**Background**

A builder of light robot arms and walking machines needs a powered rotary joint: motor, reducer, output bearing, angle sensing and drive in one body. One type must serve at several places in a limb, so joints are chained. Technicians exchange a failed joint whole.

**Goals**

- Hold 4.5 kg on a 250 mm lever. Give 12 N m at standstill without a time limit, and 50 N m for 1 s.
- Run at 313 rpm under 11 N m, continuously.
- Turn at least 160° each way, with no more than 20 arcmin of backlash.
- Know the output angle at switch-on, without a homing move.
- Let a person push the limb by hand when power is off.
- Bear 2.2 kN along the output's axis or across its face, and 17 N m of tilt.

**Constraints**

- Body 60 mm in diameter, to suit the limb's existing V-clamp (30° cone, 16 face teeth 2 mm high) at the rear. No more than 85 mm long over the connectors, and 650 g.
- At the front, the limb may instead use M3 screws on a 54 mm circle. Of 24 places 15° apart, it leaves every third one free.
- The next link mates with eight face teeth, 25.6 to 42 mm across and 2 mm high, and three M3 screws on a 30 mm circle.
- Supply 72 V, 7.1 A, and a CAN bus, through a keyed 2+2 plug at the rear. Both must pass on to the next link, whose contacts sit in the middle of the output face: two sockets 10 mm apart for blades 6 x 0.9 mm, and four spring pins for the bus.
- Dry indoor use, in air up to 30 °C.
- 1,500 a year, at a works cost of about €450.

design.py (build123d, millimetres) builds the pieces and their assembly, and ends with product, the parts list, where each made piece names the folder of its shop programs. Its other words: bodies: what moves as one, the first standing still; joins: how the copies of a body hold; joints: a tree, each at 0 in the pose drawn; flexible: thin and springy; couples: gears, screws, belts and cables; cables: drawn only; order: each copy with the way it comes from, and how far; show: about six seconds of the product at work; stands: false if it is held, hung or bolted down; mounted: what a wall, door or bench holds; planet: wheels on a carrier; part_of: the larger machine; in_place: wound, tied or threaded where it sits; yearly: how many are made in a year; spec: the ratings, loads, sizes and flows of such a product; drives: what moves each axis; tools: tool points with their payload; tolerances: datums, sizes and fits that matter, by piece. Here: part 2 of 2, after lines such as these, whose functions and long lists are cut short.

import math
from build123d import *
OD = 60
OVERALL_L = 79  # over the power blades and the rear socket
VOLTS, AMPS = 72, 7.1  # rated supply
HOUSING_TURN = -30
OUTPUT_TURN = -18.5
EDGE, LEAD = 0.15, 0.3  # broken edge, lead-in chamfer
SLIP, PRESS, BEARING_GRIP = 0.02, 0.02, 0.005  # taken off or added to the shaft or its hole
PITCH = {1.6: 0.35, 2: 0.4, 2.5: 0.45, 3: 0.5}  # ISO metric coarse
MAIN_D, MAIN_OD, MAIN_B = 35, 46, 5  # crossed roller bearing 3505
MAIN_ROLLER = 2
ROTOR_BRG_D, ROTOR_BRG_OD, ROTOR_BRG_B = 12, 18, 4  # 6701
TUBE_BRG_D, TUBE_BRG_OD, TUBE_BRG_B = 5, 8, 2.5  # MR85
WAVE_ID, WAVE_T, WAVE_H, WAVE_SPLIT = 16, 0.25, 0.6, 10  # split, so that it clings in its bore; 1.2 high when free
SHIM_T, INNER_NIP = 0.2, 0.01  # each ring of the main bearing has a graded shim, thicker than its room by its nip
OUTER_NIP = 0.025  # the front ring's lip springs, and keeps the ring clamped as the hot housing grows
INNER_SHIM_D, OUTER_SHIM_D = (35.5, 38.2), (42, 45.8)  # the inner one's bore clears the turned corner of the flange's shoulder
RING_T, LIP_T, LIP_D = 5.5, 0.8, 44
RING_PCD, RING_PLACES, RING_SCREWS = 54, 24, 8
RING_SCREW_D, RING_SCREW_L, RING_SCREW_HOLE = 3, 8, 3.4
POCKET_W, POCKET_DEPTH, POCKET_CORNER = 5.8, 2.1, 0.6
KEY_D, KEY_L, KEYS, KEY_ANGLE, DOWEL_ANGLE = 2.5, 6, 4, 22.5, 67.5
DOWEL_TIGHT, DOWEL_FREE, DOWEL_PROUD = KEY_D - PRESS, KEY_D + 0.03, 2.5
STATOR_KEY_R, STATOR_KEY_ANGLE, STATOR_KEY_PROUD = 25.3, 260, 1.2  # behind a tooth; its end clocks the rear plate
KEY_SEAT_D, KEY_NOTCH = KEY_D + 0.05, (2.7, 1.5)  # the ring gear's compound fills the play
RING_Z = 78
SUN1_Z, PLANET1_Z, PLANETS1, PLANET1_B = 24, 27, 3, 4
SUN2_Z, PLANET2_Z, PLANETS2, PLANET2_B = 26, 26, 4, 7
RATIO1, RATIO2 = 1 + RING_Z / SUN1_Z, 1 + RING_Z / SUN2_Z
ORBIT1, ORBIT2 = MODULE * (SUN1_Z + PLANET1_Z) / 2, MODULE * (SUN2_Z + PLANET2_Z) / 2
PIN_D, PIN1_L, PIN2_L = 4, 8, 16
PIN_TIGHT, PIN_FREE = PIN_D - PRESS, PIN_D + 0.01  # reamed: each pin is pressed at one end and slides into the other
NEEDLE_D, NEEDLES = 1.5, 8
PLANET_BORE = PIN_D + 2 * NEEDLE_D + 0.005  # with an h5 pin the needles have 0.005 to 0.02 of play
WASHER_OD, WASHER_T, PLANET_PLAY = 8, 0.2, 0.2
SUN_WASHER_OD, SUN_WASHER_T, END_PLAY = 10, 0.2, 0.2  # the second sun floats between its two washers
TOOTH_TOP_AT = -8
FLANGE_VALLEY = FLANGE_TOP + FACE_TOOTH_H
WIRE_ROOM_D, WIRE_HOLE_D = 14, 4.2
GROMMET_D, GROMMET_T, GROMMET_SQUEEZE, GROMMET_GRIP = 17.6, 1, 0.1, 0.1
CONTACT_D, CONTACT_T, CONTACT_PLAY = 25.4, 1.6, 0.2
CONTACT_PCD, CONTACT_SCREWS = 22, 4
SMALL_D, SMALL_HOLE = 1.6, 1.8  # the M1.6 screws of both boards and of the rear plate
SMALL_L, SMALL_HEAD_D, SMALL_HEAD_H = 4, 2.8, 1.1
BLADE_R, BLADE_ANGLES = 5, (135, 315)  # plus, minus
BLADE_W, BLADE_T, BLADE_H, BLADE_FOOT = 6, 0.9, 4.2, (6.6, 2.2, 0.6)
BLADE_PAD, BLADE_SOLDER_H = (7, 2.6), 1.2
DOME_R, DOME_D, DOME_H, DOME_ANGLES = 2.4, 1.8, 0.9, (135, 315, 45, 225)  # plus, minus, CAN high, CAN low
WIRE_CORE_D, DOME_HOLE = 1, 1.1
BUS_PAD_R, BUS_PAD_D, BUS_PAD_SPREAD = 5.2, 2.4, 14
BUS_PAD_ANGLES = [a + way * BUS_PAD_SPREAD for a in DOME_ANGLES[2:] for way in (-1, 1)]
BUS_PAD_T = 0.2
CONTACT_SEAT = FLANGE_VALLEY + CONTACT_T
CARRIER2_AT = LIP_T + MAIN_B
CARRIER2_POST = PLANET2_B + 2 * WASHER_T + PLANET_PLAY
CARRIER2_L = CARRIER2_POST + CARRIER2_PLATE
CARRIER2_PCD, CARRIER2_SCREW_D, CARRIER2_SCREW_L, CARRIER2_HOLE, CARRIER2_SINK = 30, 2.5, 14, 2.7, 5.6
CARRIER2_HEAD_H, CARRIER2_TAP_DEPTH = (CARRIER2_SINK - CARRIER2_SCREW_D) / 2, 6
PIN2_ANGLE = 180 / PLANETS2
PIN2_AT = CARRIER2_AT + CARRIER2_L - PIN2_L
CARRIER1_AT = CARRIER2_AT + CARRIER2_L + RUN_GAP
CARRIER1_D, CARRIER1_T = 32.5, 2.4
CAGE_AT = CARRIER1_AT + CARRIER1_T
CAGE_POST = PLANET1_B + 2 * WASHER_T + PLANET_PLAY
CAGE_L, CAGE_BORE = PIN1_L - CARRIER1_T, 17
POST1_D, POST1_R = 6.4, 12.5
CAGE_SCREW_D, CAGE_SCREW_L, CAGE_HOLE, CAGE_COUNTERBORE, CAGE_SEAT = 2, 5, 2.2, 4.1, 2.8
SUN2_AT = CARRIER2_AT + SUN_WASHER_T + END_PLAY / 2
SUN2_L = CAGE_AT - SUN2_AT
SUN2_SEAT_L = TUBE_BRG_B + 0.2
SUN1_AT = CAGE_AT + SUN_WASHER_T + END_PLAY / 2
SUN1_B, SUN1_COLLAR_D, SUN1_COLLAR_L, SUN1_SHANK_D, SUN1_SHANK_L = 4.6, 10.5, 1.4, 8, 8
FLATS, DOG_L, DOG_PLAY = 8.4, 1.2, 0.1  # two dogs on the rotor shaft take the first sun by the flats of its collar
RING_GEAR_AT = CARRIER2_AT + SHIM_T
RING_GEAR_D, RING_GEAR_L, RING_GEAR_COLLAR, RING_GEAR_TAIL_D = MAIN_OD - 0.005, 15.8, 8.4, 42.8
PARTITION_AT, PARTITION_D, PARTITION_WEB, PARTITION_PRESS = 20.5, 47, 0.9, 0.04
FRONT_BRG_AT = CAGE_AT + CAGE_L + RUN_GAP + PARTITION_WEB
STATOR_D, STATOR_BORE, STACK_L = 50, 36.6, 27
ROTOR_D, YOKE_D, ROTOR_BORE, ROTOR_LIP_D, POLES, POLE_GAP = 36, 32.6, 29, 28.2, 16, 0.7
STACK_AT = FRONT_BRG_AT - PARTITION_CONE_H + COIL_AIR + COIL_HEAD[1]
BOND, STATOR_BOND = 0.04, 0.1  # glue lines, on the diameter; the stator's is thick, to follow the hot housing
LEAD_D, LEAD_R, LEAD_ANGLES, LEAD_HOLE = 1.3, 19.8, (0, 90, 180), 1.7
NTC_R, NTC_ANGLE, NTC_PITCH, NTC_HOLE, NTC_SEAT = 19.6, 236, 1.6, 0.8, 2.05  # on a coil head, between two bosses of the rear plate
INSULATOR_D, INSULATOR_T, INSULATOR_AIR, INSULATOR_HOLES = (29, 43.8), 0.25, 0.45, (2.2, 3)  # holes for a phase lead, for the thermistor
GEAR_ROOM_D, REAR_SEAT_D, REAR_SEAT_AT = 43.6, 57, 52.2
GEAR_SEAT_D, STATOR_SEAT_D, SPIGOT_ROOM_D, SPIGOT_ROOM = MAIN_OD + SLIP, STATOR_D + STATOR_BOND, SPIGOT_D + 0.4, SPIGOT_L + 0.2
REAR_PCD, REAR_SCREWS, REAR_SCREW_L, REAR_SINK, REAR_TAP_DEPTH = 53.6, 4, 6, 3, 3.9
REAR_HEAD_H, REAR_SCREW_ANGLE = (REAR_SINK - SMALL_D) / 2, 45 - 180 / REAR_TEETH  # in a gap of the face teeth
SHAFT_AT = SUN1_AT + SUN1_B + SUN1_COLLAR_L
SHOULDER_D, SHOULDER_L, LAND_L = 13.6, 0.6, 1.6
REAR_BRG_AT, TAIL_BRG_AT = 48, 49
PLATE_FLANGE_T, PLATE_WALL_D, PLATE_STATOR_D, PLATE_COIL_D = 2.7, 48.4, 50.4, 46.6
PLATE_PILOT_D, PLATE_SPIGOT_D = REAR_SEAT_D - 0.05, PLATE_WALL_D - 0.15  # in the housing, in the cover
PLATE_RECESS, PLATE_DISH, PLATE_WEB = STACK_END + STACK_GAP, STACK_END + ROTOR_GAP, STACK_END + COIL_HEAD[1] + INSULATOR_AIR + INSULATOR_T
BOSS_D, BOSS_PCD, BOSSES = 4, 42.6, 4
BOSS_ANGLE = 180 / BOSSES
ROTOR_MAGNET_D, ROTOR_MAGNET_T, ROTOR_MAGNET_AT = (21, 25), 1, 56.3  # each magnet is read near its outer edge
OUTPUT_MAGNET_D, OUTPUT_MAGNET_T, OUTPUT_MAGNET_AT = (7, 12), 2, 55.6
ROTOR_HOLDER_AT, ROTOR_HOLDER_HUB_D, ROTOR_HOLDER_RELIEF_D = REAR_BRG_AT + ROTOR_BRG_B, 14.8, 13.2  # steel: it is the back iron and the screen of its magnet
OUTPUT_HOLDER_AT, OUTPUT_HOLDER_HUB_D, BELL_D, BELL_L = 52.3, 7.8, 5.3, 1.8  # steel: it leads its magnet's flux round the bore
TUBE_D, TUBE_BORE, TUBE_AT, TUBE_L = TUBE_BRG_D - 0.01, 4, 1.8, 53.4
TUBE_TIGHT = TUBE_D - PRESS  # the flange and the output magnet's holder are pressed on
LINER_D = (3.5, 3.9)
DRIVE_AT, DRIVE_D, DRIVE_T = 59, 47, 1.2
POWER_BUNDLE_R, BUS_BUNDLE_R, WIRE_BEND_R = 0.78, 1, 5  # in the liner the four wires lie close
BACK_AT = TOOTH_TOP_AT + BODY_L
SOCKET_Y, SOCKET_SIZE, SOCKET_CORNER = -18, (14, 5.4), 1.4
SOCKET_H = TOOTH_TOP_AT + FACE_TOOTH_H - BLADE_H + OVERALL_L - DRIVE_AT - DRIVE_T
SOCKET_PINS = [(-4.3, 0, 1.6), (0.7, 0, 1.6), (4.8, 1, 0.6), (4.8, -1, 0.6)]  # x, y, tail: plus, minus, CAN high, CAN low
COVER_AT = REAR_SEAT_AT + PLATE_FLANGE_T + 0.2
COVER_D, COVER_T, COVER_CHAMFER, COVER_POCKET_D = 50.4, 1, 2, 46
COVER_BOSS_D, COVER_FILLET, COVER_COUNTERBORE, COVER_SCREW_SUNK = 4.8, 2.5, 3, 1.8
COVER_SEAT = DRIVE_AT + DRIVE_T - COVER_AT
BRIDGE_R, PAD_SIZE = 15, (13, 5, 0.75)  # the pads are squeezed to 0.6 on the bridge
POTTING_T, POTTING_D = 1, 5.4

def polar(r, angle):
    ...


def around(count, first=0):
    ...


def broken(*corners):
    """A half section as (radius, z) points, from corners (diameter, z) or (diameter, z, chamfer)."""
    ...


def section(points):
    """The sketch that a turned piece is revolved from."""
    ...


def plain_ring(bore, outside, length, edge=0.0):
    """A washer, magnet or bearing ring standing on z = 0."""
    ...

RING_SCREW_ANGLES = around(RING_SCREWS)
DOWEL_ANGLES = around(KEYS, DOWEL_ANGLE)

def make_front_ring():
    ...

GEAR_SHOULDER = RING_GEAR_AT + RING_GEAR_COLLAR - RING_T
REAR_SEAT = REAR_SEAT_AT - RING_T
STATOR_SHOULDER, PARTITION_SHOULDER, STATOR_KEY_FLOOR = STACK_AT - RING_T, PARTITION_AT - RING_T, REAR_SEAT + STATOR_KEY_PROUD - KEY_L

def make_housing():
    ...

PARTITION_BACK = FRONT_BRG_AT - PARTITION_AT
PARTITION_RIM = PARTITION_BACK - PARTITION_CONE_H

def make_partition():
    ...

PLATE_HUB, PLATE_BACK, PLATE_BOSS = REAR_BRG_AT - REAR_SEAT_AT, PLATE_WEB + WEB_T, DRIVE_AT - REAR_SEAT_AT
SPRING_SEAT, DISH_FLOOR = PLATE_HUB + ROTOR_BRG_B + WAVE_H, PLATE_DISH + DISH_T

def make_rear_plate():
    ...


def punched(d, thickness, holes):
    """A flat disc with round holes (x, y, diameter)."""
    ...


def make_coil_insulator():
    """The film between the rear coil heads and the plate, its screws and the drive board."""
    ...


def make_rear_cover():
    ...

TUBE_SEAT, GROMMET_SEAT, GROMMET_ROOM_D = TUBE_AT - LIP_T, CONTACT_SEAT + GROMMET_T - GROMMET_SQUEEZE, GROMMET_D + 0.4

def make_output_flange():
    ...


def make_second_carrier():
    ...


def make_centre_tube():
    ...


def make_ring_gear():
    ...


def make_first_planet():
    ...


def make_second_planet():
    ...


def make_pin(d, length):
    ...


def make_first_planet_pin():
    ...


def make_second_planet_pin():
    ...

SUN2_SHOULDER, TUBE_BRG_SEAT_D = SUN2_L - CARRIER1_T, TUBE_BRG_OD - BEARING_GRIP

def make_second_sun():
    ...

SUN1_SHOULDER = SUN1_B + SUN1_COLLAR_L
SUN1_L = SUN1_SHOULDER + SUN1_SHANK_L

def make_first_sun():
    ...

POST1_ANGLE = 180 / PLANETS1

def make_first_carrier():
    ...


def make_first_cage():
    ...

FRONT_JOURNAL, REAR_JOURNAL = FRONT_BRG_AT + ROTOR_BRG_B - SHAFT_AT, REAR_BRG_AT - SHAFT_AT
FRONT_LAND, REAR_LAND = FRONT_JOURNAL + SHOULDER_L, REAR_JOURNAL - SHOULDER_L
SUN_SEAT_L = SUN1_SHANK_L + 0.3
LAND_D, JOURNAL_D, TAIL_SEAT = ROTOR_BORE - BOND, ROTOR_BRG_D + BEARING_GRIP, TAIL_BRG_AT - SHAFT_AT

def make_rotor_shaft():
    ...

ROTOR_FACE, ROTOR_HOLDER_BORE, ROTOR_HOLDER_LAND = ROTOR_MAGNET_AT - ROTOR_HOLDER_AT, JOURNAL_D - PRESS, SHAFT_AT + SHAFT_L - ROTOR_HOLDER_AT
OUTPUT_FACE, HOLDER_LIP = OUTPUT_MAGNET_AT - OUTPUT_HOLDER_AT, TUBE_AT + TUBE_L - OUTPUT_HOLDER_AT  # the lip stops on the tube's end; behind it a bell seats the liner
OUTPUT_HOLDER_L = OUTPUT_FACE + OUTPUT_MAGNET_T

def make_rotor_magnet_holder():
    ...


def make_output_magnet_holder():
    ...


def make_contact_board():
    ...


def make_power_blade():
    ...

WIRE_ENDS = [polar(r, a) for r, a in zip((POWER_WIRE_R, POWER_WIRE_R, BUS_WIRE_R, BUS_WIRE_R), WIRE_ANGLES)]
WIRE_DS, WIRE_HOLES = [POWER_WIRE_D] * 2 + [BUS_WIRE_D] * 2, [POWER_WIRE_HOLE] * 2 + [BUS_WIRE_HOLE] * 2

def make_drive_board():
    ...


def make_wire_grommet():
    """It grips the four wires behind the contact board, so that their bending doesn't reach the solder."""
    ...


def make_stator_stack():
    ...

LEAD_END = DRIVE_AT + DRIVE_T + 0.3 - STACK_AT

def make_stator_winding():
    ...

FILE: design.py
def make_rotor():
    lip = SHAFT_AT + REAR_LAND - STACK_AT
    with BuildSketch() as magnets:
        Circle(ROTOR_D / 2)
        Circle(YOKE_D / 2, mode=Mode.SUBTRACT)
        with PolarLocations(0, POLES):
            Rectangle(ROTOR_D, POLE_GAP, align=(Align.MIN, Align.CENTER), mode=Mode.SUBTRACT)
    with BuildPart() as rotor:
        revolve(section(broken((ROTOR_BORE, 0, LEAD), (YOKE_D, 0), (YOKE_D, STACK_L), (ROTOR_LIP_D, STACK_L), (ROTOR_LIP_D, lip), (ROTOR_BORE, lip))), Axis.Z)
        extrude(magnets.sketch, amount=STACK_L)
    return rotor.part


def make_winding_thermistor():
    with BuildPart() as thermistor:
        Box(NTC_PITCH + 0.8, 1.2, 0.8, align=(Align.CENTER, Align.CENTER, Align.MIN))
        with GridLocations(NTC_PITCH, 0, 2, 1):
            Cylinder(0.2, LEAD_END - STACK_L - NTC_SEAT, align=(Align.CENTER, Align.CENTER, Align.MIN))
    return thermistor.part


MAIN_PITCH, MAIN_V, MAIN_GAP = (MAIN_D + MAIN_OD) / 2, MAIN_ROLLER * math.sqrt(0.5), 0.3


def make_main_bearing_outer_ring():
    bore, middle = MAIN_PITCH + MAIN_GAP, MAIN_B / 2
    with BuildPart() as ring:  # the V is the rollers' track
        revolve(section(broken((bore, 0, EDGE), (MAIN_OD, 0, LEAD), (MAIN_OD, MAIN_B, LEAD), (bore, MAIN_B, EDGE), (bore, middle + MAIN_V - 0.1),
                               (MAIN_PITCH + 2 * MAIN_V + 0.1, middle), (bore, middle - MAIN_V + 0.1))), Axis.Z)
    return ring.part


def make_main_bearing_inner_ring():
    outside, middle = MAIN_PITCH - MAIN_GAP, MAIN_B / 2
    with BuildPart() as ring:
        revolve(section(broken((MAIN_D, 0, LEAD), (outside, 0, EDGE), (outside, middle - MAIN_V), (MAIN_PITCH, middle - MAIN_V), (MAIN_PITCH + 2 * MAIN_V, middle),
                               (MAIN_PITCH, middle + MAIN_V), (outside, middle + MAIN_V), (outside, MAIN_B, EDGE), (MAIN_D, MAIN_B, LEAD))), Axis.Z)
    return ring.part


def ball_bearing_inner(bore, outside, width):
    land = bore + (outside - bore) * 0.3
    with BuildPart() as ring:
        revolve(section(broken((bore, 0, 0.2), (land, 0), (land, width), (bore, width, 0.2))), Axis.Z)
    return ring.part


def ball_bearing_outer(bore, outside, width):
    """The outer ring with its balls and both shields."""
    shield, land = bore + (outside - bore) * 0.3 + 0.06, outside - (outside - bore) * 0.28
    with BuildPart() as ring:
        revolve(section(broken((land, 0), (outside, 0, 0.2), (outside, width, 0.2), (land, width), (land, width - 0.2), (shield, width - 0.2), (shield, 0.2), (land, 0.2))), Axis.Z)
    return ring.part


def make_needle_cage(width):
    pitch, wall, rim = (PLANET_BORE + PIN_D) / 2, 1, 0.4
    with BuildPart() as row:
        add(plain_ring(pitch - wall, pitch + wall, width))
        with BuildSketch(Plane.XY.offset(rim)):
            with PolarLocations(pitch / 2, NEEDLES):
                Circle((NEEDLE_D - SLIP) / 2)
        extrude(amount=width - 2 * rim)
    return row.part


def make_wave_washer():
    wave, angles = (WAVE_H - WAVE_T) / 2, range(WAVE_SPLIT // 2, 360, WAVE_SPLIT)
    rims = [Edge.make_spline([(*polar(d / 2, a), wave + wave * math.cos(math.radians(3 * a))) for a in angles]) for d in (WAVE_ID, ROTOR_BRG_OD)]
    with BuildPart() as washer:
        extrude(Face.make_surface_from_curves(*rims), amount=WAVE_T, dir=(0, 0, 1))
    return washer.part


def make_screw(d, length, head_d, head_h, key, sunk=False):
    """A socket screw. Its head stands on z = 0, or ends there if it is countersunk."""
    top = 0 if sunk else head_h
    head = [(head_d, 0), (d, -head_h)] if sunk else [(head_d, head_h, d / 10), (head_d, 0), (d, 0)]
    with BuildPart() as screw:
        revolve(section(broken((0, top), *head, (d, -length, d / 10), (0, -length))), Axis.Z)
        with BuildSketch(Plane.XY.offset(top)):
            RegularPolygon(key / 2, 6, major_radius=False)
        extrude(amount=-0.6 * head_h, mode=Mode.SUBTRACT)
    return screw.part


def make_wire_end():
    with BuildPart() as end:
        with BuildSketch(Plane.XZ):
            with BuildLine():
                CenterArc((0, 0), DOME_H, 0, 90)
                Polyline((0, DOME_H), (0, -CONTACT_T), (WIRE_CORE_D / 2, -CONTACT_T), (WIRE_CORE_D / 2, 0), (DOME_D / 2, 0))
            make_face()
        revolve(axis=Axis.Z)
    return end.part


def make_bus_contact():
    with BuildPart() as contact:
        Cylinder(BUS_PAD_D / 2, BUS_PAD_T, align=(Align.CENTER, Align.CENTER, Align.MIN))
    return contact.part


def make_blade_solder():
    """The fillet from a blade's pad over its foot."""
    with BuildPart() as solder:
        for z, size in ((0, BLADE_PAD), (BLADE_FOOT[2], [side + 0.2 for side in BLADE_FOOT[:2]]), (BLADE_SOLDER_H, (BLADE_W + 0.2, BLADE_T + 0.2))):
            with BuildSketch(Plane.XY.offset(z)):
                RectangleRounded(*size, 0.2)
        loft(ruled=True)
        add(make_power_blade(), mode=Mode.SUBTRACT)
    return solder.part


def make_wire_liner():
    """z = 0 is its plain end, at the floor of the flange's wire room. Its flared end lines the holder's bell, and the potting shuts it in."""
    bore, outside, end = *LINER_D, OUTPUT_HOLDER_AT + OUTPUT_HOLDER_L - LIP_T
    flare = BELL_D - outside
    start = end - BELL_L * flare / (BELL_D - WIRE_HOLE_D)
    with BuildPart() as liner:
        revolve(section(broken((bore, 0), (outside, 0), (outside, start), (BELL_D, end), (bore + flare, end), (bore, start))), Axis.Z)
    return liner.part


def make_rear_wire_potting():
    """The bead of silicone that anchors the four wires to the drive board, so that their twist doesn't reach the solder."""
    return punched(POTTING_D, POTTING_T, [(*end, d) for end, d in zip(WIRE_ENDS, WIRE_DS)])


def make_rear_socket():
    with BuildPart() as socket:
        with BuildSketch():
            RectangleRounded(*SOCKET_SIZE, SOCKET_CORNER)
        extrude(amount=SOCKET_H)
        with BuildSketch(Plane.XY.offset(SOCKET_H)) as mouth:  # two cut corners key the plug
            Rectangle(SOCKET_SIZE[0] - 1.4, SOCKET_SIZE[1] - 1.4)
            chamfer(mouth.vertices().group_by(Axis.X)[0], 1.2)
            fillet(mouth.vertices().group_by(Axis.X)[-1], 0.7)
        extrude(amount=2 - SOCKET_H, mode=Mode.SUBTRACT)
        for x, y, tail in SOCKET_PINS:
            with Locations((x, y, -DRIVE_T - 0.5)):
                Cylinder(tail / 2, SOCKET_H + DRIVE_T - 0.5, align=(Align.CENTER, Align.CENTER, Align.MIN))
    return socket.part


def make_thermal_pad():
    with BuildPart() as pad:
        with BuildSketch():
            RectangleRounded(PAD_SIZE[1], PAD_SIZE[0], 0.5)
        extrude(amount=PAD_SIZE[2])
    return pad.part


# ---------------------------------------------------------------- places

LYING = Pos(0, 0, OD / 2) * Rot(-90, 0, 0)  # the actuator lies on its side, output toward -y
OVER = Rot(180, 0, 0)  # for what is fitted from the front


def at(depth, turn=0.0, r=0.0):
    return LYING * Rot(0, 0, turn) * Pos(r, 0, depth)


def point(depth, turn=0.0, r=0.0):
    return list(at(depth, turn, r).position)


def planet_spin(carrier, teeth):
    """How far a planet at that angle is turned on its carrier, to mesh with the ring gear."""
    return (HOUSING_TURN - carrier) * RING_Z / teeth


def sun_turn(carrier, sun_teeth, planet_teeth):
    """Where a sun stands, to mesh with a planet at that angle."""
    return carrier + (180 * (planet_teeth + 1) - (HOUSING_TURN - carrier) * RING_Z) % 360 / sun_teeth


PLANET2_TURNS = around(PLANETS2, OUTPUT_TURN + PIN2_ANGLE)
CARRIER1_TURN = sun_turn(PLANET2_TURNS[0], SUN2_Z, PLANET2_Z)
PLANET1_TURNS = around(PLANETS1, CARRIER1_TURN)
ROTOR_TURN = sun_turn(CARRIER1_TURN, SUN1_Z, PLANET1_Z)
PLANET2_AT, PLANET1_AT = CARRIER2_AT + WASHER_T + PLANET_PLAY / 2, CAGE_AT + WASHER_T + PLANET_PLAY / 2
CONTACT_BACK_AT, CONTACT_FACE_AT = LIP_T + CONTACT_SEAT, LIP_T + FLANGE_VALLEY
TUBE_BRG_ATS = (SUN2_AT + SUN2_SEAT_L - TUBE_BRG_B, TAIL_BRG_AT)

if __name__ == "__main__":
    ring_screw = make_screw(RING_SCREW_D, RING_SCREW_L, 5.5, 2, 2)
    carrier_screw = make_screw(CARRIER2_SCREW_D, CARRIER2_SCREW_L, CARRIER2_SINK, CARRIER2_HEAD_H, 1.5, sunk=True)
    cage_screw = make_screw(CAGE_SCREW_D, CAGE_SCREW_L, 3.8, 2, 1.5)
    board_screw, plate_screw = make_screw(SMALL_D, SMALL_L, SMALL_HEAD_D, SMALL_HEAD_H, 1.3), make_screw(SMALL_D, REAR_SCREW_L, REAR_SINK, REAR_HEAD_H, 0.9, sunk=True)
    planet1, planet2 = make_first_planet(), make_second_planet()
    needles1, needles2 = make_needle_cage(PLANET1_B), make_needle_cage(PLANET2_B)
    pin1, pin2, key = make_first_planet_pin(), make_second_planet_pin(), make_pin(KEY_D, KEY_L)
    washer, sun_washer = plain_ring(PIN_D + 0.05, WASHER_OD, WASHER_T), plain_ring(TUBE_BRG_D + 0.05, SUN_WASHER_OD, SUN_WASHER_T)
    rotor_inner, rotor_outer = (ring(ROTOR_BRG_D, ROTOR_BRG_OD, ROTOR_BRG_B) for ring in (ball_bearing_inner, ball_bearing_outer))
    tube_inner, tube_outer = (ring(TUBE_BRG_D, TUBE_BRG_OD, TUBE_BRG_B) for ring in (ball_bearing_inner, ball_bearing_outer))
    blade, solder, wire_end, bus_contact, pad = make_power_blade(), make_blade_solder(), make_wire_end(), make_bus_contact(), make_thermal_pad()
    assembly = Compound(children=[
        at(RING_T, HOUSING_TURN) * make_housing(),  # Housing-1
        at(0, HOUSING_TURN) * make_front_ring(),  # Front ring-1
        *[at(POCKET_DEPTH, a + HOUSING_TURN, RING_PCD / 2) * OVER * ring_screw for a in RING_SCREW_ANGLES],  # Ring screw
        at(LIP_T) * make_main_bearing_outer_ring(),  # Main bearing outer ring-1
        at(LIP_T) * make_main_bearing_inner_ring(),  # Main bearing inner ring-1
        at(LIP_T - SHIM_T) * plain_ring(*INNER_SHIM_D, SHIM_T + INNER_NIP),  # Inner shim-1
        at(CARRIER2_AT - OUTER_NIP) * plain_ring(*OUTER_SHIM_D, SHIM_T + OUTER_NIP),  # Outer shim-1
        at(RING_GEAR_AT, HOUSING_TURN) * make_ring_gear(),  # Ring gear-1
        *[at(RING_T + GEAR_SHOULDER - KEY_L, a, MAIN_OD / 2) * key for a in around(KEYS, HOUSING_TURN + KEY_ANGLE)],  # Key pin
        *[at(RING_T - DOWEL_PROUD, a + HOUSING_TURN, RING_PCD / 2) * key for a in DOWEL_ANGLES],  # Key pin
        at(RING_T + STATOR_KEY_FLOOR, HOUSING_TURN + STATOR_KEY_ANGLE, STATOR_KEY_R) * key,  # Key pin-9
        at(LIP_T, OUTPUT_TURN) * make_output_flange(),  # Output flange-1
        at(CARRIER2_AT, OUTPUT_TURN) * make_second_carrier(),  # Second carrier-1
        *[at(CARRIER2_AT + CARRIER2_L, a, CARRIER2_PCD / 2) * carrier_screw for a in around(PLANETS2, OUTPUT_TURN)],  # Carrier screw
        *[at(PIN2_AT, a, ORBIT2) * pin2 for a in PLANET2_TURNS],  # Second planet pin
        *[at(PLANET2_AT, a, ORBIT2) * needles2 for a in PLANET2_TURNS],  # Second needle cage
        *[at(PLANET2_AT, a, ORBIT2) * Rot(0, 0, planet_spin(a, PLANET2_Z)) * planet2 for a in PLANET2_TURNS],  # Second planet
        *[at(z, a, ORBIT2) * washer for z in (CARRIER2_AT, CARRIER2_AT + CARRIER2_POST - WASHER_T) for a in PLANET2_TURNS],  # Thrust washer
        at(SUN2_AT, CARRIER1_TURN) * make_second_sun(),  # Second sun-1
        at(CARRIER1_AT, CARRIER1_TURN) * make_first_carrier(),  # First carrier-1
        at(CAGE_AT, CARRIER1_TURN) * make_first_cage(),  # First cage-1
        *[at(CAGE_AT + CAGE_SEAT, a + POST1_ANGLE, POST1_R) * cage_screw for a in PLANET1_TURNS],  # Cage screw
        *[at(CARRIER1_AT, a, ORBIT1) * pin1 for a in PLANET1_TURNS],  # First planet pin
        *[at(PLANET1_AT, a, ORBIT1) * needles1 for a in PLANET1_TURNS],  # First needle set
        *[at(PLANET1_AT, a, ORBIT1) * Rot(0, 0, planet_spin(a, PLANET1_Z)) * planet1 for a in PLANET1_TURNS],  # First planet
        *[at(z, a, ORBIT1) * washer for z in (CAGE_AT, CAGE_AT + CAGE_POST - WASHER_T) for a in PLANET1_TURNS],  # Thrust washer
        *[at(z) * sun_washer for z in (CARRIER2_AT, SUN1_AT - SUN_WASHER_T)],  # Sun washer
        at(SUN1_AT, ROTOR_TURN) * make_first_sun(),  # First sun-1
        at(SHAFT_AT, ROTOR_TURN) * make_rotor_shaft(),  # Rotor shaft-1
        at(STACK_AT, ROTOR_TURN) * make_rotor(),  # Rotor-1
        at(STACK_AT, HOUSING_TURN) * make_stator_stack(),  # Stator stack-1
        at(STACK_AT, HOUSING_TURN) * make_stator_winding(),  # Stator winding-1
        at(STACK_AT + STACK_L + NTC_SEAT, HOUSING_TURN + NTC_ANGLE, NTC_R) * make_winding_thermistor(),  # Winding thermistor-1
        at(PARTITION_AT) * make_partition(),  # Partition-1
        *[at(z) * rotor_inner for z in (FRONT_BRG_AT, REAR_BRG_AT)],  # Rotor bearing inner ring
        *[at(z) * rotor_outer for z in (FRONT_BRG_AT, REAR_BRG_AT)],  # Rotor bearing outer ring
        at(REAR_BRG_AT + ROTOR_BRG_B) * make_wave_washer(),  # Wave washer-1
        at(REAR_SEAT_AT, HOUSING_TURN) * make_rear_plate(),  # Rear plate-1
        at(REAR_SEAT_AT + PLATE_WEB - INSULATOR_T, HOUSING_TURN) * make_coil_insulator(),  # Coil insulator-1
        *[at(REAR_SEAT_AT + PLATE_FLANGE_T, a, REAR_PCD / 2) * plate_screw for a in around(REAR_SCREWS, HOUSING_TURN + REAR_SCREW_ANGLE)],  # Plate screw
        at(TUBE_AT) * make_centre_tube(),  # Centre tube-1
        at(LIP_T) * make_wire_liner(),  # Wire liner-1
        *[at(z) * tube_inner for z in TUBE_BRG_ATS],  # Tube bearing inner ring
        *[at(z) * tube_outer for z in TUBE_BRG_ATS],  # Tube bearing outer ring
        at(ROTOR_HOLDER_AT) * make_rotor_magnet_holder(),  # Rotor magnet holder-1
        at(ROTOR_MAGNET_AT) * plain_ring(*ROTOR_MAGNET_D, ROTOR_MAGNET_T, EDGE),  # Rotor encoder magnet-1
        at(OUTPUT_HOLDER_AT) * make_output_magnet_holder(),  # Output magnet holder-1
        at(OUTPUT_MAGNET_AT) * plain_ring(*OUTPUT_MAGNET_D, OUTPUT_MAGNET_T, EDGE),  # Output encoder magnet-1
        at(DRIVE_AT, HOUSING_TURN) * make_drive_board(),  # Drive board-1
        at(DRIVE_AT + DRIVE_T, HOUSING_TURN) * Pos(0, SOCKET_Y) * make_rear_socket(),  # Rear socket-1
        at(DRIVE_AT - POTTING_T, HOUSING_TURN) * make_rear_wire_potting(),  # Rear wire potting-1
        *[at(BACK_AT - COVER_T - PAD_SIZE[2], HOUSING_TURN + a, BRIDGE_R) * pad for a in LEAD_ANGLES],  # Thermal pad
        at(COVER_AT, HOUSING_TURN) * make_rear_cover(),  # Rear cover-1
        *[at(BACK_AT - COVER_SCREW_SUNK, a, BOSS_PCD / 2) * board_screw for a in around(BOSSES, HOUSING_TURN + BOSS_ANGLE)],  # Board screw
        at(CONTACT_BACK_AT, OUTPUT_TURN) * OVER * make_contact_board(),  # Contact board-1
        at(CONTACT_BACK_AT, OUTPUT_TURN) * make_wire_grommet(),  # Wire grommet-1
        *[at(CONTACT_FACE_AT, OUTPUT_TURN - a, BLADE_R) * OVER * Rot(0, 0, 90) * blade for a in BLADE_ANGLES],  # Power blade

        *[at(CONTACT_FACE_AT, OUTPUT_TURN - a, BLADE_R) * OVER * Rot(0, 0, 90) * solder for a in BLADE_ANGLES],  # Blade solder
        *[at(CONTACT_FACE_AT, OUTPUT_TURN - a, DOME_R) * OVER * wire_end for a in DOME_ANGLES],  # Wire end
        *[at(CONTACT_FACE_AT, OUTPUT_TURN - a, BUS_PAD_R) * OVER * bus_contact for a in BUS_PAD_ANGLES],  # Bus contact
        *[at(CONTACT_FACE_AT, a, CONTACT_PCD / 2) * OVER * board_screw for a in around(CONTACT_SCREWS, OUTPUT_TURN)],  # Board screw
    ])


# ---------------------------------------------------------------- product

def copies(name, first, last=None):
    return [f"{name}-{k}" for k in (range(first, last + 1) if last else range(1, first + 1))]


def made(name, material, finish):
    return {name: {"folder": name.lower().replace(" ", "_"), "material": material, "finish": finish}}


def thread(d, length, start=0.0):
    return [{"male": True, "d": d, "pitch": PITCH[d], "from": [0, 0, -start], "to": [0, 0, -length]}]


def put(names, way, travel):
    return {"put": [names] if isinstance(names, str) else names, "from": way, "travel": travel}


def bore(d, z, size="H7", r=0.0, angle=0.0, position=0.02):
    """A round feature that is held to a fit and a place."""
    return {"at": [*polar(r, angle), z], "d": d, "size": size, "position": position}


def pin_holes(d, z, r, angles):
    return [bore(d, z, "H6", r, a, 0.012) for a in angles]


def key_seats(z):
    return [bore(KEY_SEAT_D, z, "H10", MAIN_OD / 2, a, 0.03) for a in around(KEYS, KEY_ANGLE)]


def seat(d, z, place=0.02):
    """A face that sets a bearing, a gear or the motor along the axis."""
    return {"at": [d / 2, 0, z], "place": place}


def held(*features, datums=()):
    return {"general": "ISO 2768-fH", **({"datums": list(datums)} if datums else {}), "features": list(features)}


def jog(first, last):
    """An S-bend of two arcs from one radius to another, as (length along the axis, radius, slope)."""
    slope = math.acos(1 - abs(last - first) / (2 * WIRE_BEND_R))
    half = WIRE_BEND_R * math.sin(slope)
    return [(0, first, 0), (half, (first + last) / 2, math.copysign(slope, last - first)), (2 * half, last, 0)]


def harness(end, dome_angle, bundle_r):
    """A wire from its end in the contact board, through grommet, liner and potting, into its hole in the drive board."""
    turn, r = OUTPUT_TURN - dome_angle, math.hypot(*end)
    stations = [("output", CONTACT_BACK_AT, DOME_R, 0)]
    stations += [("output", CONTACT_BACK_AT + GROMMET_T + along, radius, slope) for along, radius, slope in jog(DOME_R, bundle_r)]
    stations += [("frame", DRIVE_AT - POTTING_T - along, radius, -slope) for along, radius, slope in jog(r, bundle_r)[::-1]]
    stations += [("frame", DRIVE_AT, r, 0)]
    return [[body, point(depth, turn, radius), list(Vector(point(math.cos(slope), turn, math.sin(slope))) - Vector(point(0)))] for body, depth, radius, slope in stations]


FRONT, REAR = [0, -1, 0], [0, 1, 0]
BLACK = "black anodised"
MOTOR = ("frameless torque motor 50 x 27, rotor 36, bore 29, 0.79 N m, 3.5 N m peak, 72 V, 18 slots, 16 poles of N48SH, segmented stator of 0.2 laminations, "
         "20 turns of 0.56 wire a tooth, two paths in star, class F, key groove, NTC thermistor 10 k")
MAIN_BEARING = "crossed roller bearing 3505, 35 x 46 x 5"
ROTOR_BEARING, TUBE_BEARING = "ball bearing 6701-2RS, 12 x 18 x 4", "ball bearing MR85-ZZ, 5 x 8 x 2.5"
STEEL = {"material": "bearing steel", "finish": "ground steel"}
SHIM = {"material": "stainless spring steel 301", "finish": "stainless steel"}
SCREW = {"material": "alloy steel 10.9", "finish": "blackened steel"}

product = {
    "name": "Robot joint actuator, 60 mm, two-stage planetary 17:1",
    "yearly": 1500,
    "pieces": {
        **made("Housing", "aluminium 6061-T6", BLACK),
        **made("Front ring", "aluminium 7075-T6", BLACK),
        **made("Output flange", "aluminium 7075-T6", BLACK),
        **made("Partition", "aluminium 7075-T6", "aluminium"),
        **made("Rear plate", "aluminium 7075-T6", BLACK),
        **made("Rear cover", "aluminium 6061-T6", BLACK),
        **made("Ring gear", "alloy steel 42CrMo4", "steel"),
        **made("Second carrier", "aluminium 7075-T6", "aluminium"),
        **made("Second planet", "case-hardening steel 16MnCr5", "steel"),
        **made("Second sun", "case-hardening steel 16MnCr5", "steel"),
        **made("First carrier", "alloy steel 42CrMo4", "steel"),
        **made("First cage", "aluminium 7075-T6", "aluminium"),
        **made("First planet", "case-hardening steel 16MnCr5", "steel"),
        **made("First sun", "case-hardening steel 16MnCr5", "steel"),
        **made("First planet pin", "bearing steel 100Cr6", "ground steel"),
        **made("Second planet pin", "bearing steel 100Cr6", "ground steel"),
        **made("Rotor shaft", "steel C45", "steel"),
        **made("Centre tube", "stainless steel 304", "stainless steel"),
        **made("Rotor magnet holder", "free-cutting steel 11SMnPb30", "blackened steel"),
        **made("Output magnet holder", "free-cutting steel 11SMnPb30", "blackened steel"),
        **made("Coil insulator", "PET", "white plastic"),
        **made("Wire grommet", "silicone", "white rubber"),
        **made("Power blade", "brass C360", "gold"),
        **made("Contact board", "FR4", "black plastic"),
        **made("Drive board", "FR4", "green plastic"),
        "Stator stack": {"bought": MOTOR, "material": "laminated silicon steel", "finish": "steel", "grams": 110},
        "Stator winding": {"bought": MOTOR, "material": "copper, varnished", "finish": "copper", "grams": 54},
        "Rotor": {"bought": MOTOR, "material": "steel ring with neodymium magnets", "finish": "nickel", "grams": 72},
        "Winding thermistor": {"bought": MOTOR, "material": "epoxy", "finish": "black plastic", "grams": 0.01},
        "Main bearing outer ring": {"bought": MAIN_BEARING, **STEEL, "grams": 11},
        "Main bearing inner ring": {"bought": MAIN_BEARING, **STEEL, "grams": 12},
        "Rotor bearing inner ring": {"bought": ROTOR_BEARING, **STEEL, "grams": 1.1},
        "Rotor bearing outer ring": {"bought": ROTOR_BEARING, **STEEL, "grams": 2},
        "Tube bearing inner ring": {"bought": TUBE_BEARING, **STEEL, "grams": 0.12},
        "Tube bearing outer ring": {"bought": TUBE_BEARING, **STEEL, "grams": 0.22},
        "First needle set": {"bought": "needle roller bearing, cage K 4 x 7 x 4", **STEEL, "grams": 0.35},
        "Second needle cage": {"bought": "needle roller bearing, cage K 4 x 7 x 7", **STEEL, "grams": 0.6},
        "Key pin": {"bought": "ISO2338 2.5x6"},
        "Thrust washer": {"bought": "shim ring 4 x 8 x 0.2, hardened steel, DIN 988", **STEEL, "grams": 0.06},
        "Sun washer": {"bought": "shim ring 5 x 10 x 0.2, hardened steel, DIN 988", **STEEL, "grams": 0.09},
        "Inner shim": {"bought": "precision shim ring 35.5 x 38.2, graded 0.15 to 0.35 in steps of 0.01", **SHIM, "grams": 0.26},
        "Outer shim": {"bought": "precision shim ring 42 x 45.8, graded 0.15 to 0.35 in steps of 0.01", **SHIM, "grams": 0.43},
        "Wave washer": {"bought": "split wave spring washer for bearing 6701, 18 x 16 x 0.25, 15 N", "material": "spring steel", "finish": "bright steel", "grams": 0.1, "flexible": True},
        "Rotor encoder magnet": {"bought": "encoder ring magnet 25 x 21 x 1, 8 poles on its face", "material": "sintered neodymium N42SH", "finish": "nickel", "grams": 1.05},
        "Output encoder magnet": {"bought": "encoder ring magnet 12 x 7 x 2, magnetised across", "material": "sintered neodymium N42SH", "finish": "nickel", "grams": 1.12},
        "Rear socket": {"bought": "power and bus socket XT30 2+2, upright, 15 A", "material": "PA6 with gilt brass pins", "finish": "#e0b020 plastic", "grams": 1.2},
        "Wire end": {"bought": "stripped end of a harness wire, under its dome of solder", "material": "tinned copper", "finish": "tin", "grams": 0.02},
        "Bus contact": {"bought": "target disc for spring pins 2.4 x 0.2, gilt brass, 2 A", "material": "brass", "finish": "gold", "grams": 0.01},
        "Blade solder": {"bought": "solder Sn96.5Ag3Cu0.5", "material": "tin", "finish": "tin", "grams": 0.03},
        "Wire liner": {"bought": "thin-wall PTFE sleeving 3.5 x 3.9, one end flared", "material": "PTFE", "finish": "white plastic", "grams": 0.27},
        "Thermal pad": {"bought": "thermal pad 13 x 5 x 0.75, 6 W/mK", "material": "silicone", "finish": "grey rubber", "grams": 0.15},
        "Rear wire potting": {"bought": "neutral-cure silicone adhesive, 0.02 ml", "material": "silicone", "finish": "white rubber", "grams": 0.02},
        "Ring screw": {"bought": "low head socket cap screw DIN 7984 M3x8, thread lock", **SCREW, "grams": 0.65, "threads": thread(RING_SCREW_D, RING_SCREW_L)},
        "Carrier screw": {"bought": "countersunk socket screw ISO 10642 M2.5x14, thread lock", **SCREW, "grams": 0.6,
                          "threads": thread(CARRIER2_SCREW_D, CARRIER2_SCREW_L, CARRIER2_HEAD_H)},
        "Cage screw": {"bought": "socket cap screw ISO 4762 M2x5, thread lock", **SCREW, "grams": 0.25, "threads": thread(CAGE_SCREW_D, CAGE_SCREW_L)},
        "Plate screw": {"bought": "countersunk socket screw M1.6x6, head 3, thread lock", **SCREW, "grams": 0.1, "threads": thread(SMALL_D, REAR_SCREW_L, REAR_HEAD_H)},
        "Board screw": {"bought": "low head socket cap screw M1.6x4, thread lock", **SCREW, "grams": 0.1, "threads": thread(SMALL_D, SMALL_L)},
    },
    # Needles, washers and the inner rings on the centre tube float; each is listed with the body that it lies on
    "bodies": {
        "frame": ["Housing-1"],
        "output": ["Output flange-1", "Main bearing inner ring-1", "Inner shim-1", "Second carrier-1", *copies("Carrier screw", 4), *copies("Second planet pin", 4), *copies("Second needle cage", 4),
                   *copies("Thrust washer", 8), *copies("Sun washer", 2), "Centre tube-1", *copies("Tube bearing inner ring", 2), "Output magnet holder-1",
                   "Output encoder magnet-1", "Wire liner-1", "Wire grommet-1", "Contact board-1", *copies("Power blade", 2), *copies("Blade solder", 2), *copies("Wire end", 4),
                   *copies("Bus contact", 4), *copies("Board screw", 5, 8)],
        "first carrier": ["First carrier-1", "Second sun-1", "First cage-1", *copies("Cage screw", 3), *copies("First planet pin", 3), *copies("First needle set", 3),
                          *copies("Thrust washer", 9, 14), "Tube bearing outer ring-1"],
        "rotor": ["Rotor shaft-1", "Rotor-1", "First sun-1", *copies("Rotor bearing inner ring", 2), "Tube bearing outer ring-2", "Rotor magnet holder-1", "Rotor encoder magnet-1"],
        **{f"second planet {k + 1}": [f"Second planet-{k + 1}"] for k in range(PLANETS2)},
        **{f"first planet {k + 1}": [f"First planet-{k + 1}"] for k in range(PLANETS1)},
    },
    # Glue is retaining compound on ring gear, keys, rotor and sun, epoxy on stator and magnets (cured hot on the encoder rings), and the insulator's own backing; the first sun is driven by its flats as well
    "joins": [
        ["Partition-1", "Housing-1", "press"], ["Stator stack-1", "Housing-1", "glue"], ["Ring gear-1", "Housing-1", "glue"], ["Coil insulator-1", "Rear plate-1", "glue"],
        *[[dowel, "Housing-1", "press"] for dowel in copies("Key pin", 5, 8)],
        ["Rotor-1", "Rotor shaft-1", "glue"], ["First sun-1", "Rotor shaft-1", "glue"], ["Tube bearing outer ring-2", "Rotor shaft-1", "press"],
        *[[ring, "Rotor shaft-1", "press"] for ring in copies("Rotor bearing inner ring", 2)],
        ["Rotor magnet holder-1", "Rotor shaft-1", "press"], ["Rotor encoder magnet-1", "Rotor magnet holder-1", "glue"],
        ["Second sun-1", "First carrier-1", "press"], ["Tube bearing outer ring-1", "Second sun-1", "press"],
        *[[pin, "First carrier-1", "press"] for pin in copies("First planet pin", PLANETS1)],
        *[[pin, "Output flange-1", "press"] for pin in copies("Second planet pin", PLANETS2)],
        ["Centre tube-1", "Output flange-1", "press"], ["Output magnet holder-1", "Centre tube-1", "press"], ["Output encoder magnet-1", "Output magnet holder-1", "glue"],
        *[[contact, "Contact board-1", "solder"] for contact in copies("Power blade", 2) + copies("Blade solder", 2) + copies("Wire end", 4) + copies("Bus contact", 4)],
        *[[part, "Drive board-1", "solder"] for part in ("Rear socket-1", "Stator winding-1", "Winding thermistor-1")],
        *[[pad, "Rear cover-1", "glue"] for pad in copies("Thermal pad", 3)],  # they hold by their own tack
        ["Rear wire potting-1", "Drive board-1", "glue"],
    ],
    "joints": [
        # The stops are on the robot's links. The range is the controller's limit, because the harness twists in the bore;
        # the drive stores the angle at power-down, and won't start from one that has since crossed the limit
        {"name": "output", "type": "hinge", "on": "frame", "moves": "output", "at": point(LIP_T + MAIN_B / 2), "axis": FRONT, "range": [-180, 180]},
        {"name": "first carrier", "type": "hinge", "on": "output", "moves": "first carrier", "at": point(SUN2_AT + SUN2_SEAT_L / 2), "axis": FRONT},
        {"name": "rotor", "type": "hinge", "on": "frame", "moves": "rotor", "at": point(STACK_AT + STACK_L / 2), "axis": FRONT},
        *[{"name": f"second planet {k + 1}", "type": "hinge", "on": "output", "moves": f"second planet {k + 1}", "at": point(PLANET2_AT + PLANET2_B / 2, a, ORBIT2), "axis": FRONT}
          for k, a in enumerate(PLANET2_TURNS)],
        *[{"name": f"first planet {k + 1}", "type": "hinge", "on": "first carrier", "moves": f"first planet {k + 1}", "at": point(PLANET1_AT + PLANET1_B / 2, a, ORBIT1), "axis": FRONT}
          for k, a in enumerate(PLANET1_TURNS)],
    ],
    "couples": [
        *[{"follows": f"second planet {k + 1}", "drive": "output", "ratio": -RING_Z / PLANET2_Z, "between": [f"Second planet-{k + 1}", "Ring gear-1"], "planet": True} for k in range(PLANETS2)],
        {"follows": "first carrier", "drive": "output", "ratio": RATIO2 - 1, "between": ["Second sun-1", "Second planet-1"], "planet": True},
        *[{"follows": f"first planet {k + 1}", "drive": "output", "ratio": -RATIO2 * RING_Z / PLANET1_Z, "between": [f"First planet-{k + 1}", "Ring gear-1"], "planet": True} for k in range(PLANETS1)],
        {"follows": "rotor", "drive": "output", "ratio": RATIO1 * RATIO2, "between": ["First sun-1", "First planet-1"], "planet": True},
    ],
    "drives": [{"joint": "output", "by": ["Stator stack-1", "Rotor-1"], "rated": 12, "peak": 50, "speed": 313 * 6, "brake": False}],
    # The payload hangs 250 out on the user's link, which isn't part of the product, and asks 11 N m there
    "tools": [{"on": "Output flange-1", "at": point(TOOTH_TOP_AT), "payload_kg": 4.5}],
    # Supply: 72 V, 7.1 A from the robot's contactor, which its stop button opens, to the rear socket (J1); the actuator has no stop input and no brake.
    #   The 15 A fuse, the precharge, the bulk store and the braking clamp are the robot's; neither socket nor blades are mated live.
    #   The board has twelve 10 uF ceramics, 26 uF at 72 V, which keep the ripple under 10 V at 40 A and 40 kHz.
    #   At 84 V the controller's comparator shorts the motor through the low sides, within 2 us; two surge diodes take the spikes, 7 A or more at 100 V.
    #   72 V: bridge Q1 to Q6 -> three phase leads (J2), 8.9 A rated, 40 A peak; and through the red and black wires (J3) to the power blades, 7.1 A.
    #   12 V, 0.1 A: step-down U3 -> gate driver U2 and step-down U4.   3.3 V, 0.15 A: U4 -> controller U1, bus transceiver U5, encoders.
    #   Encoders: U6 over the rotor's magnet and U7 over the output's, both under the drive board, on SPI.
    #   Thermistors: one on the winding, by its own leads (J4), one at the bridge.   Bus: J1 -> U5, and through the yellow and green wires (J3) to the bus contacts.
    # The wires are torsion-rated, of 0.05 strands in ETFE: 0.5 mm2 for the supply and 0.14 mm2 for the bus. Half a turn shortens the bundle by 0.06, which the bends give.
    "cables": [{"d": d, "finish": f"{colour} plastic", "through": harness(end, a, r)}
               for end, a, d, r, colour in zip(WIRE_ENDS, DOME_ANGLES, WIRE_DS, [POWER_BUNDLE_R] * 2 + [BUS_BUNDLE_R] * 2, ("red", "black", "yellow", "green"))],
    "order": [
        {"put": ["Housing-1"]},
        put(copies("Key pin", 5, 8), FRONT, 6),
        put("Partition-1", REAR, 40),
        put(["Stator stack-1", "Stator winding-1", "Winding thermistor-1"], REAR, 40),
        put("Key pin-9", REAR, 12),  # while the stator's epoxy is wet
        {"group": "rotor", "steps": [
            {"put": ["Rotor shaft-1"]},
            put("Rotor-1", REAR, 30),
            put(["Rotor bearing inner ring-1", "Rotor bearing outer ring-1"], FRONT, 10),
            put(["Rotor bearing inner ring-2", "Rotor bearing outer ring-2"], REAR, 10),
            put(["Tube bearing inner ring-2", "Tube bearing outer ring-2"], REAR, 10),
            put("First sun-1", FRONT, 12)]},
        put("@rotor", REAR, 50),
        {"group": "rear plate", "steps": [{"put": ["Rear plate-1"]}, put("Wave washer-1", FRONT, 8), put("Coil insulator-1", FRONT, 12)]},
        put("@rear plate", REAR, 15),
        put(copies("Plate screw", 4), REAR, 15),
        {"group": "rotor encoder", "steps": [{"put": ["Rotor magnet holder-1"]}, put("Rotor encoder magnet-1", REAR, 4)]},
        put("@rotor encoder", REAR, 12),  # against a mandrel on the first sun, so that the bearings take no force
        put("Ring gear-1", FRONT, 20),
        put(copies("Key pin", KEYS), FRONT, 12),
        {"group": "first stage", "steps": [
            {"put": ["Second sun-1"]},
            put(["Tube bearing inner ring-1", "Tube bearing outer ring-1"], FRONT, 6),
            put("First carrier-1", REAR, 6),
            put(copies("First planet pin", 3), REAR, 8),
            put(copies("Thrust washer", 9, 11), REAR, 8),
            put(copies("First needle set", 3), REAR, 8),
            put(copies("First planet", 3), REAR, 8),
            put(copies("Thrust washer", 12, 14), REAR, 4),
            put("First cage-1", REAR, 8),
            put(copies("Cage screw", 3), REAR, 10)]},
        {"group": "gear train", "steps": [
            {"put": ["Output flange-1"]},
            put("Inner shim-1", REAR, 8),  # each shim is chosen by the gauged width of its ring and the gauged depth of its room
            put(["Main bearing inner ring-1", "Main bearing outer ring-1"], REAR, 8),
            put(copies("Second planet pin", 4), REAR, 10),
            put(copies("Thrust washer", 4), REAR, 12),
            put(copies("Second needle cage", 4), REAR, 12),
            put(copies("Second planet", 4), REAR, 12),
            put(copies("Thrust washer", 5, 8), REAR, 4),
            put("Second carrier-1", REAR, 12),
            put(copies("Carrier screw", 4), REAR, 18),
            put("Centre tube-1", REAR, 18),
            put("Front ring-1", FRONT, 22),
            put("Outer shim-1", REAR, 55),
            put("Sun washer-1", REAR, 55),
            put("@first stage", REAR, 55),
            put("Sun washer-2", REAR, 45)]},
        put("@gear train", FRONT, 60),
        put(copies("Ring screw", RING_SCREWS), FRONT, 22),  # before the ring gear's compound has set
        {"group": "output encoder", "steps": [{"put": ["Output magnet holder-1"]}, put("Output encoder magnet-1", REAR, 4)]},
        put("@output encoder", REAR, 12),
        put("Wire liner-1", REAR, 60),
        # The four wires are soldered and potted to the drive board on the bench. Their stripped ends are left long, and are led through the liner before the board goes on.
        {"group": "drive", "steps": [{"put": ["Drive board-1"]}, put("Rear socket-1", REAR, 5), {"put": ["Rear wire potting-1"], "in_place": "poured"}]},
        put("@drive", REAR, 10),
        # Grommet and contact board slide down those ends; once the board is screwed down the ends are cut and soldered from the front.
        put("Wire grommet-1", FRONT, 8),
        {"group": "contacts", "steps": [
            {"put": ["Contact board-1"]},
            *[put(contact, FRONT, 5) for contact in copies("Bus contact", 4)],
            put(copies("Power blade", 2), FRONT, 5),
            {"put": copies("Blade solder", 2), "in_place": "poured"}]},
        put("@contacts", FRONT, 10),
        put(copies("Board screw", 5, 8), FRONT, 12),
        {"put": copies("Wire end", 4), "in_place": "poured"},
        {"group": "cover", "steps": [{"put": ["Rear cover-1"]}, put(copies("Thermal pad", 3), FRONT, 10)]},
        put("@cover", REAR, 18),
        put(copies("Board screw", 4), REAR, 15),
    ],
    "tolerances": {
        "Housing": held(bore(GEAR_SEAT_D, GEAR_SHOULDER - 2, "H6"), bore(PARTITION_D, PARTITION_SHOULDER + 2, "H6"), bore(STATOR_SEAT_D, STATOR_SHOULDER + 10), bore(REAR_SEAT_D, REAR_SEAT + 0.4, "H6"),
                        seat(GEAR_ROOM_D + 1, GEAR_SHOULDER), seat(GEAR_ROOM_D + 1, PARTITION_SHOULDER), seat(STATOR_D - 1, STATOR_SHOULDER, 0.05), seat(REAR_PCD, REAR_SEAT),
                        *[bore(DOWEL_TIGHT, 2, "H7", RING_PCD / 2, a) for a in DOWEL_ANGLES], *key_seats(GEAR_SHOULDER - 2),
                        datums=[[*polar(OD / 2 - 0.6, 7.5), 0], [GEAR_SEAT_D / 2, 0, GEAR_SHOULDER - 2]]),
        "Front ring": held(bore(MAIN_OD, RING_T / 2, "H6"), seat(LIP_D + 1, LIP_T), *[bore(DOWEL_FREE, RING_T - 2, "H7", RING_PCD / 2, a) for a in DOWEL_ANGLES],
                           datums=[[*polar(OD / 2 - 0.6, 7.5), RING_T], [MAIN_OD / 2, 0, RING_T / 2]]),
        "Ring gear": held(bore(RING_GEAR_D, RING_GEAR_COLLAR / 2, "h5", position=0.01), seat(GEAR_ROOM_D + 1, RING_GEAR_COLLAR), *key_seats(RING_GEAR_COLLAR / 2),
                          datums=[[GEAR_ROOM_D / 2, 0, 0]]),
        "Partition": held(bore(PARTITION_D + PARTITION_PRESS, PARTITION_RIM / 2, "h6"), bore(ROTOR_BRG_OD, PARTITION_BACK + 2, "H6"), seat(ROTOR_BRG_OD - 1, PARTITION_BACK),
                          datums=[[GEAR_ROOM_D / 2 + 0.8, 0, 0]]),
        "Rear plate": held(bore(PLATE_PILOT_D, PLATE_FLANGE_T / 2, "h6"), bore(ROTOR_BRG_OD, PLATE_HUB + 2), bore(PLATE_SPIGOT_D, PLATE_WEB, "h9"), seat(ROTOR_BRG_OD - 1, SPRING_SEAT),
                           datums=[[REAR_PCD / 2, 0, 0]]),
        "Rear cover": held(bore(PLATE_WALL_D, COVER_SEAT / 2, "H9", position=0.05)),
        "Output flange": held(bore(MAIN_D, MAIN_B / 2, "h6"), bore(TUBE_TIGHT, MAIN_B / 2, "H6"), seat(MAIN_D / 3, MAIN_B), seat(TUBE_TIGHT - 0.4, TUBE_SEAT, 0.05),
                              *pin_holes(PIN_TIGHT, MAIN_B - 2, ORBIT2, around(PLANETS2, PIN2_ANGLE)), datums=[[MAIN_D / 2 + 0.8, 0, -SHIM_T], [MAIN_D / 2, 0, MAIN_B / 2]]),
        "Second carrier": held(*pin_holes(PIN_FREE, CARRIER2_L - 0.5, ORBIT2, around(PLANETS2, PIN2_ANGLE))),
        "First carrier": held(*pin_holes(PIN_TIGHT, CARRIER1_T / 2, ORBIT1, around(PLANETS1))),
        "First cage": held(*pin_holes(PIN_FREE, CAGE_L - 0.3, ORBIT1, around(PLANETS1))),
        "First planet pin": held(bore(PIN_D, PIN1_L / 2, "h5")),
        "Second planet pin": held(bore(PIN_D, PIN2_L / 2, "h5")),
        "First planet": held(bore(PLANET_BORE, PLANET1_B / 2, "H5", position=0.01)),
        "Second planet": held(bore(PLANET_BORE, PLANET2_B / 2, "H5", position=0.01)),
        "First sun": held(bore(SUN1_SHANK_D - SLIP, SUN1_L - 2, "h5", position=0.01), seat(SUN1_COLLAR_D - 1, SUN1_SHOULDER), datums=[[SUN1_SHANK_D / 2, 0, 0]]),
        "Second sun": held(bore(TUBE_BRG_SEAT_D, SUN2_SEAT_L / 2, "JS5", position=0.01), seat(SUN_WASHER_OD, SUN2_L), datums=[[SUN_WASHER_OD / 2, 0, 0]]),
        "Rotor shaft": held(*[bore(JOURNAL_D, z, "js5", position=0.01) for z in (FRONT_JOURNAL - 2, REAR_JOURNAL + 2)], bore(SUN1_SHANK_D, SUN_SEAT_L / 2, "H5", position=0.01),
                            bore(TUBE_BRG_SEAT_D, TAIL_SEAT + 1, "JS5", position=0.01), *[bore(LAND_D, z, "h7") for z in (FRONT_LAND + 1, REAR_LAND - 1)],
                            seat(SHOULDER_D - 0.8, REAR_JOURNAL), seat(FLATS + 2, 0), datums=[[SHOULDER_D / 2 - 0.4, 0, FRONT_JOURNAL]]),
        "Centre tube": held(bore(TUBE_D, TUBE_L / 2, "h5"), seat(TUBE_BORE + 0.5, TUBE_L, 0.05), datums=[[TUBE_BORE / 2 + 0.25, 0, 0]]),
        "Rotor magnet holder": held(bore(ROTOR_HOLDER_BORE, ROTOR_HOLDER_LAND / 2, "H6"), bore(ROTOR_MAGNET_D[0] - BOND, ROTOR_FACE + 0.3, "h7")),
        "Output magnet holder": held(bore(TUBE_TIGHT, HOLDER_LIP / 2, "H6"), bore(OUTPUT_MAGNET_D[0] - BOND, OUTPUT_FACE + 0.5, "h7")),
    },
    "show": [{"move": {"output": 170}, "seconds": 1.5}, {"move": {"output": -170}, "seconds": 3}, {"move": {"output": 0}, "seconds": 1.5}],
    "stands": False,
    "mounted": ["Housing-1"],  # by its rear teeth and clamp cone; the front ring's 16 threads serve as well
    "part_of": "robot limb",
    "spec": {"size": [OD, OVERALL_L, OD], "grams": 595, "volts": VOLTS, "watts": round(VOLTS * AMPS), "rpm": 5780,
             "mates": [["Front ring-1", "PCD 54"]],
             "loads": [{"joint": "output", "newton_metres": 50}, {"on": "Output flange-1", "newtons": 2200, "way": REAR}, {"on": "Output flange-1", "newtons": 2200, "way": [0, 0, -1]}]},
}
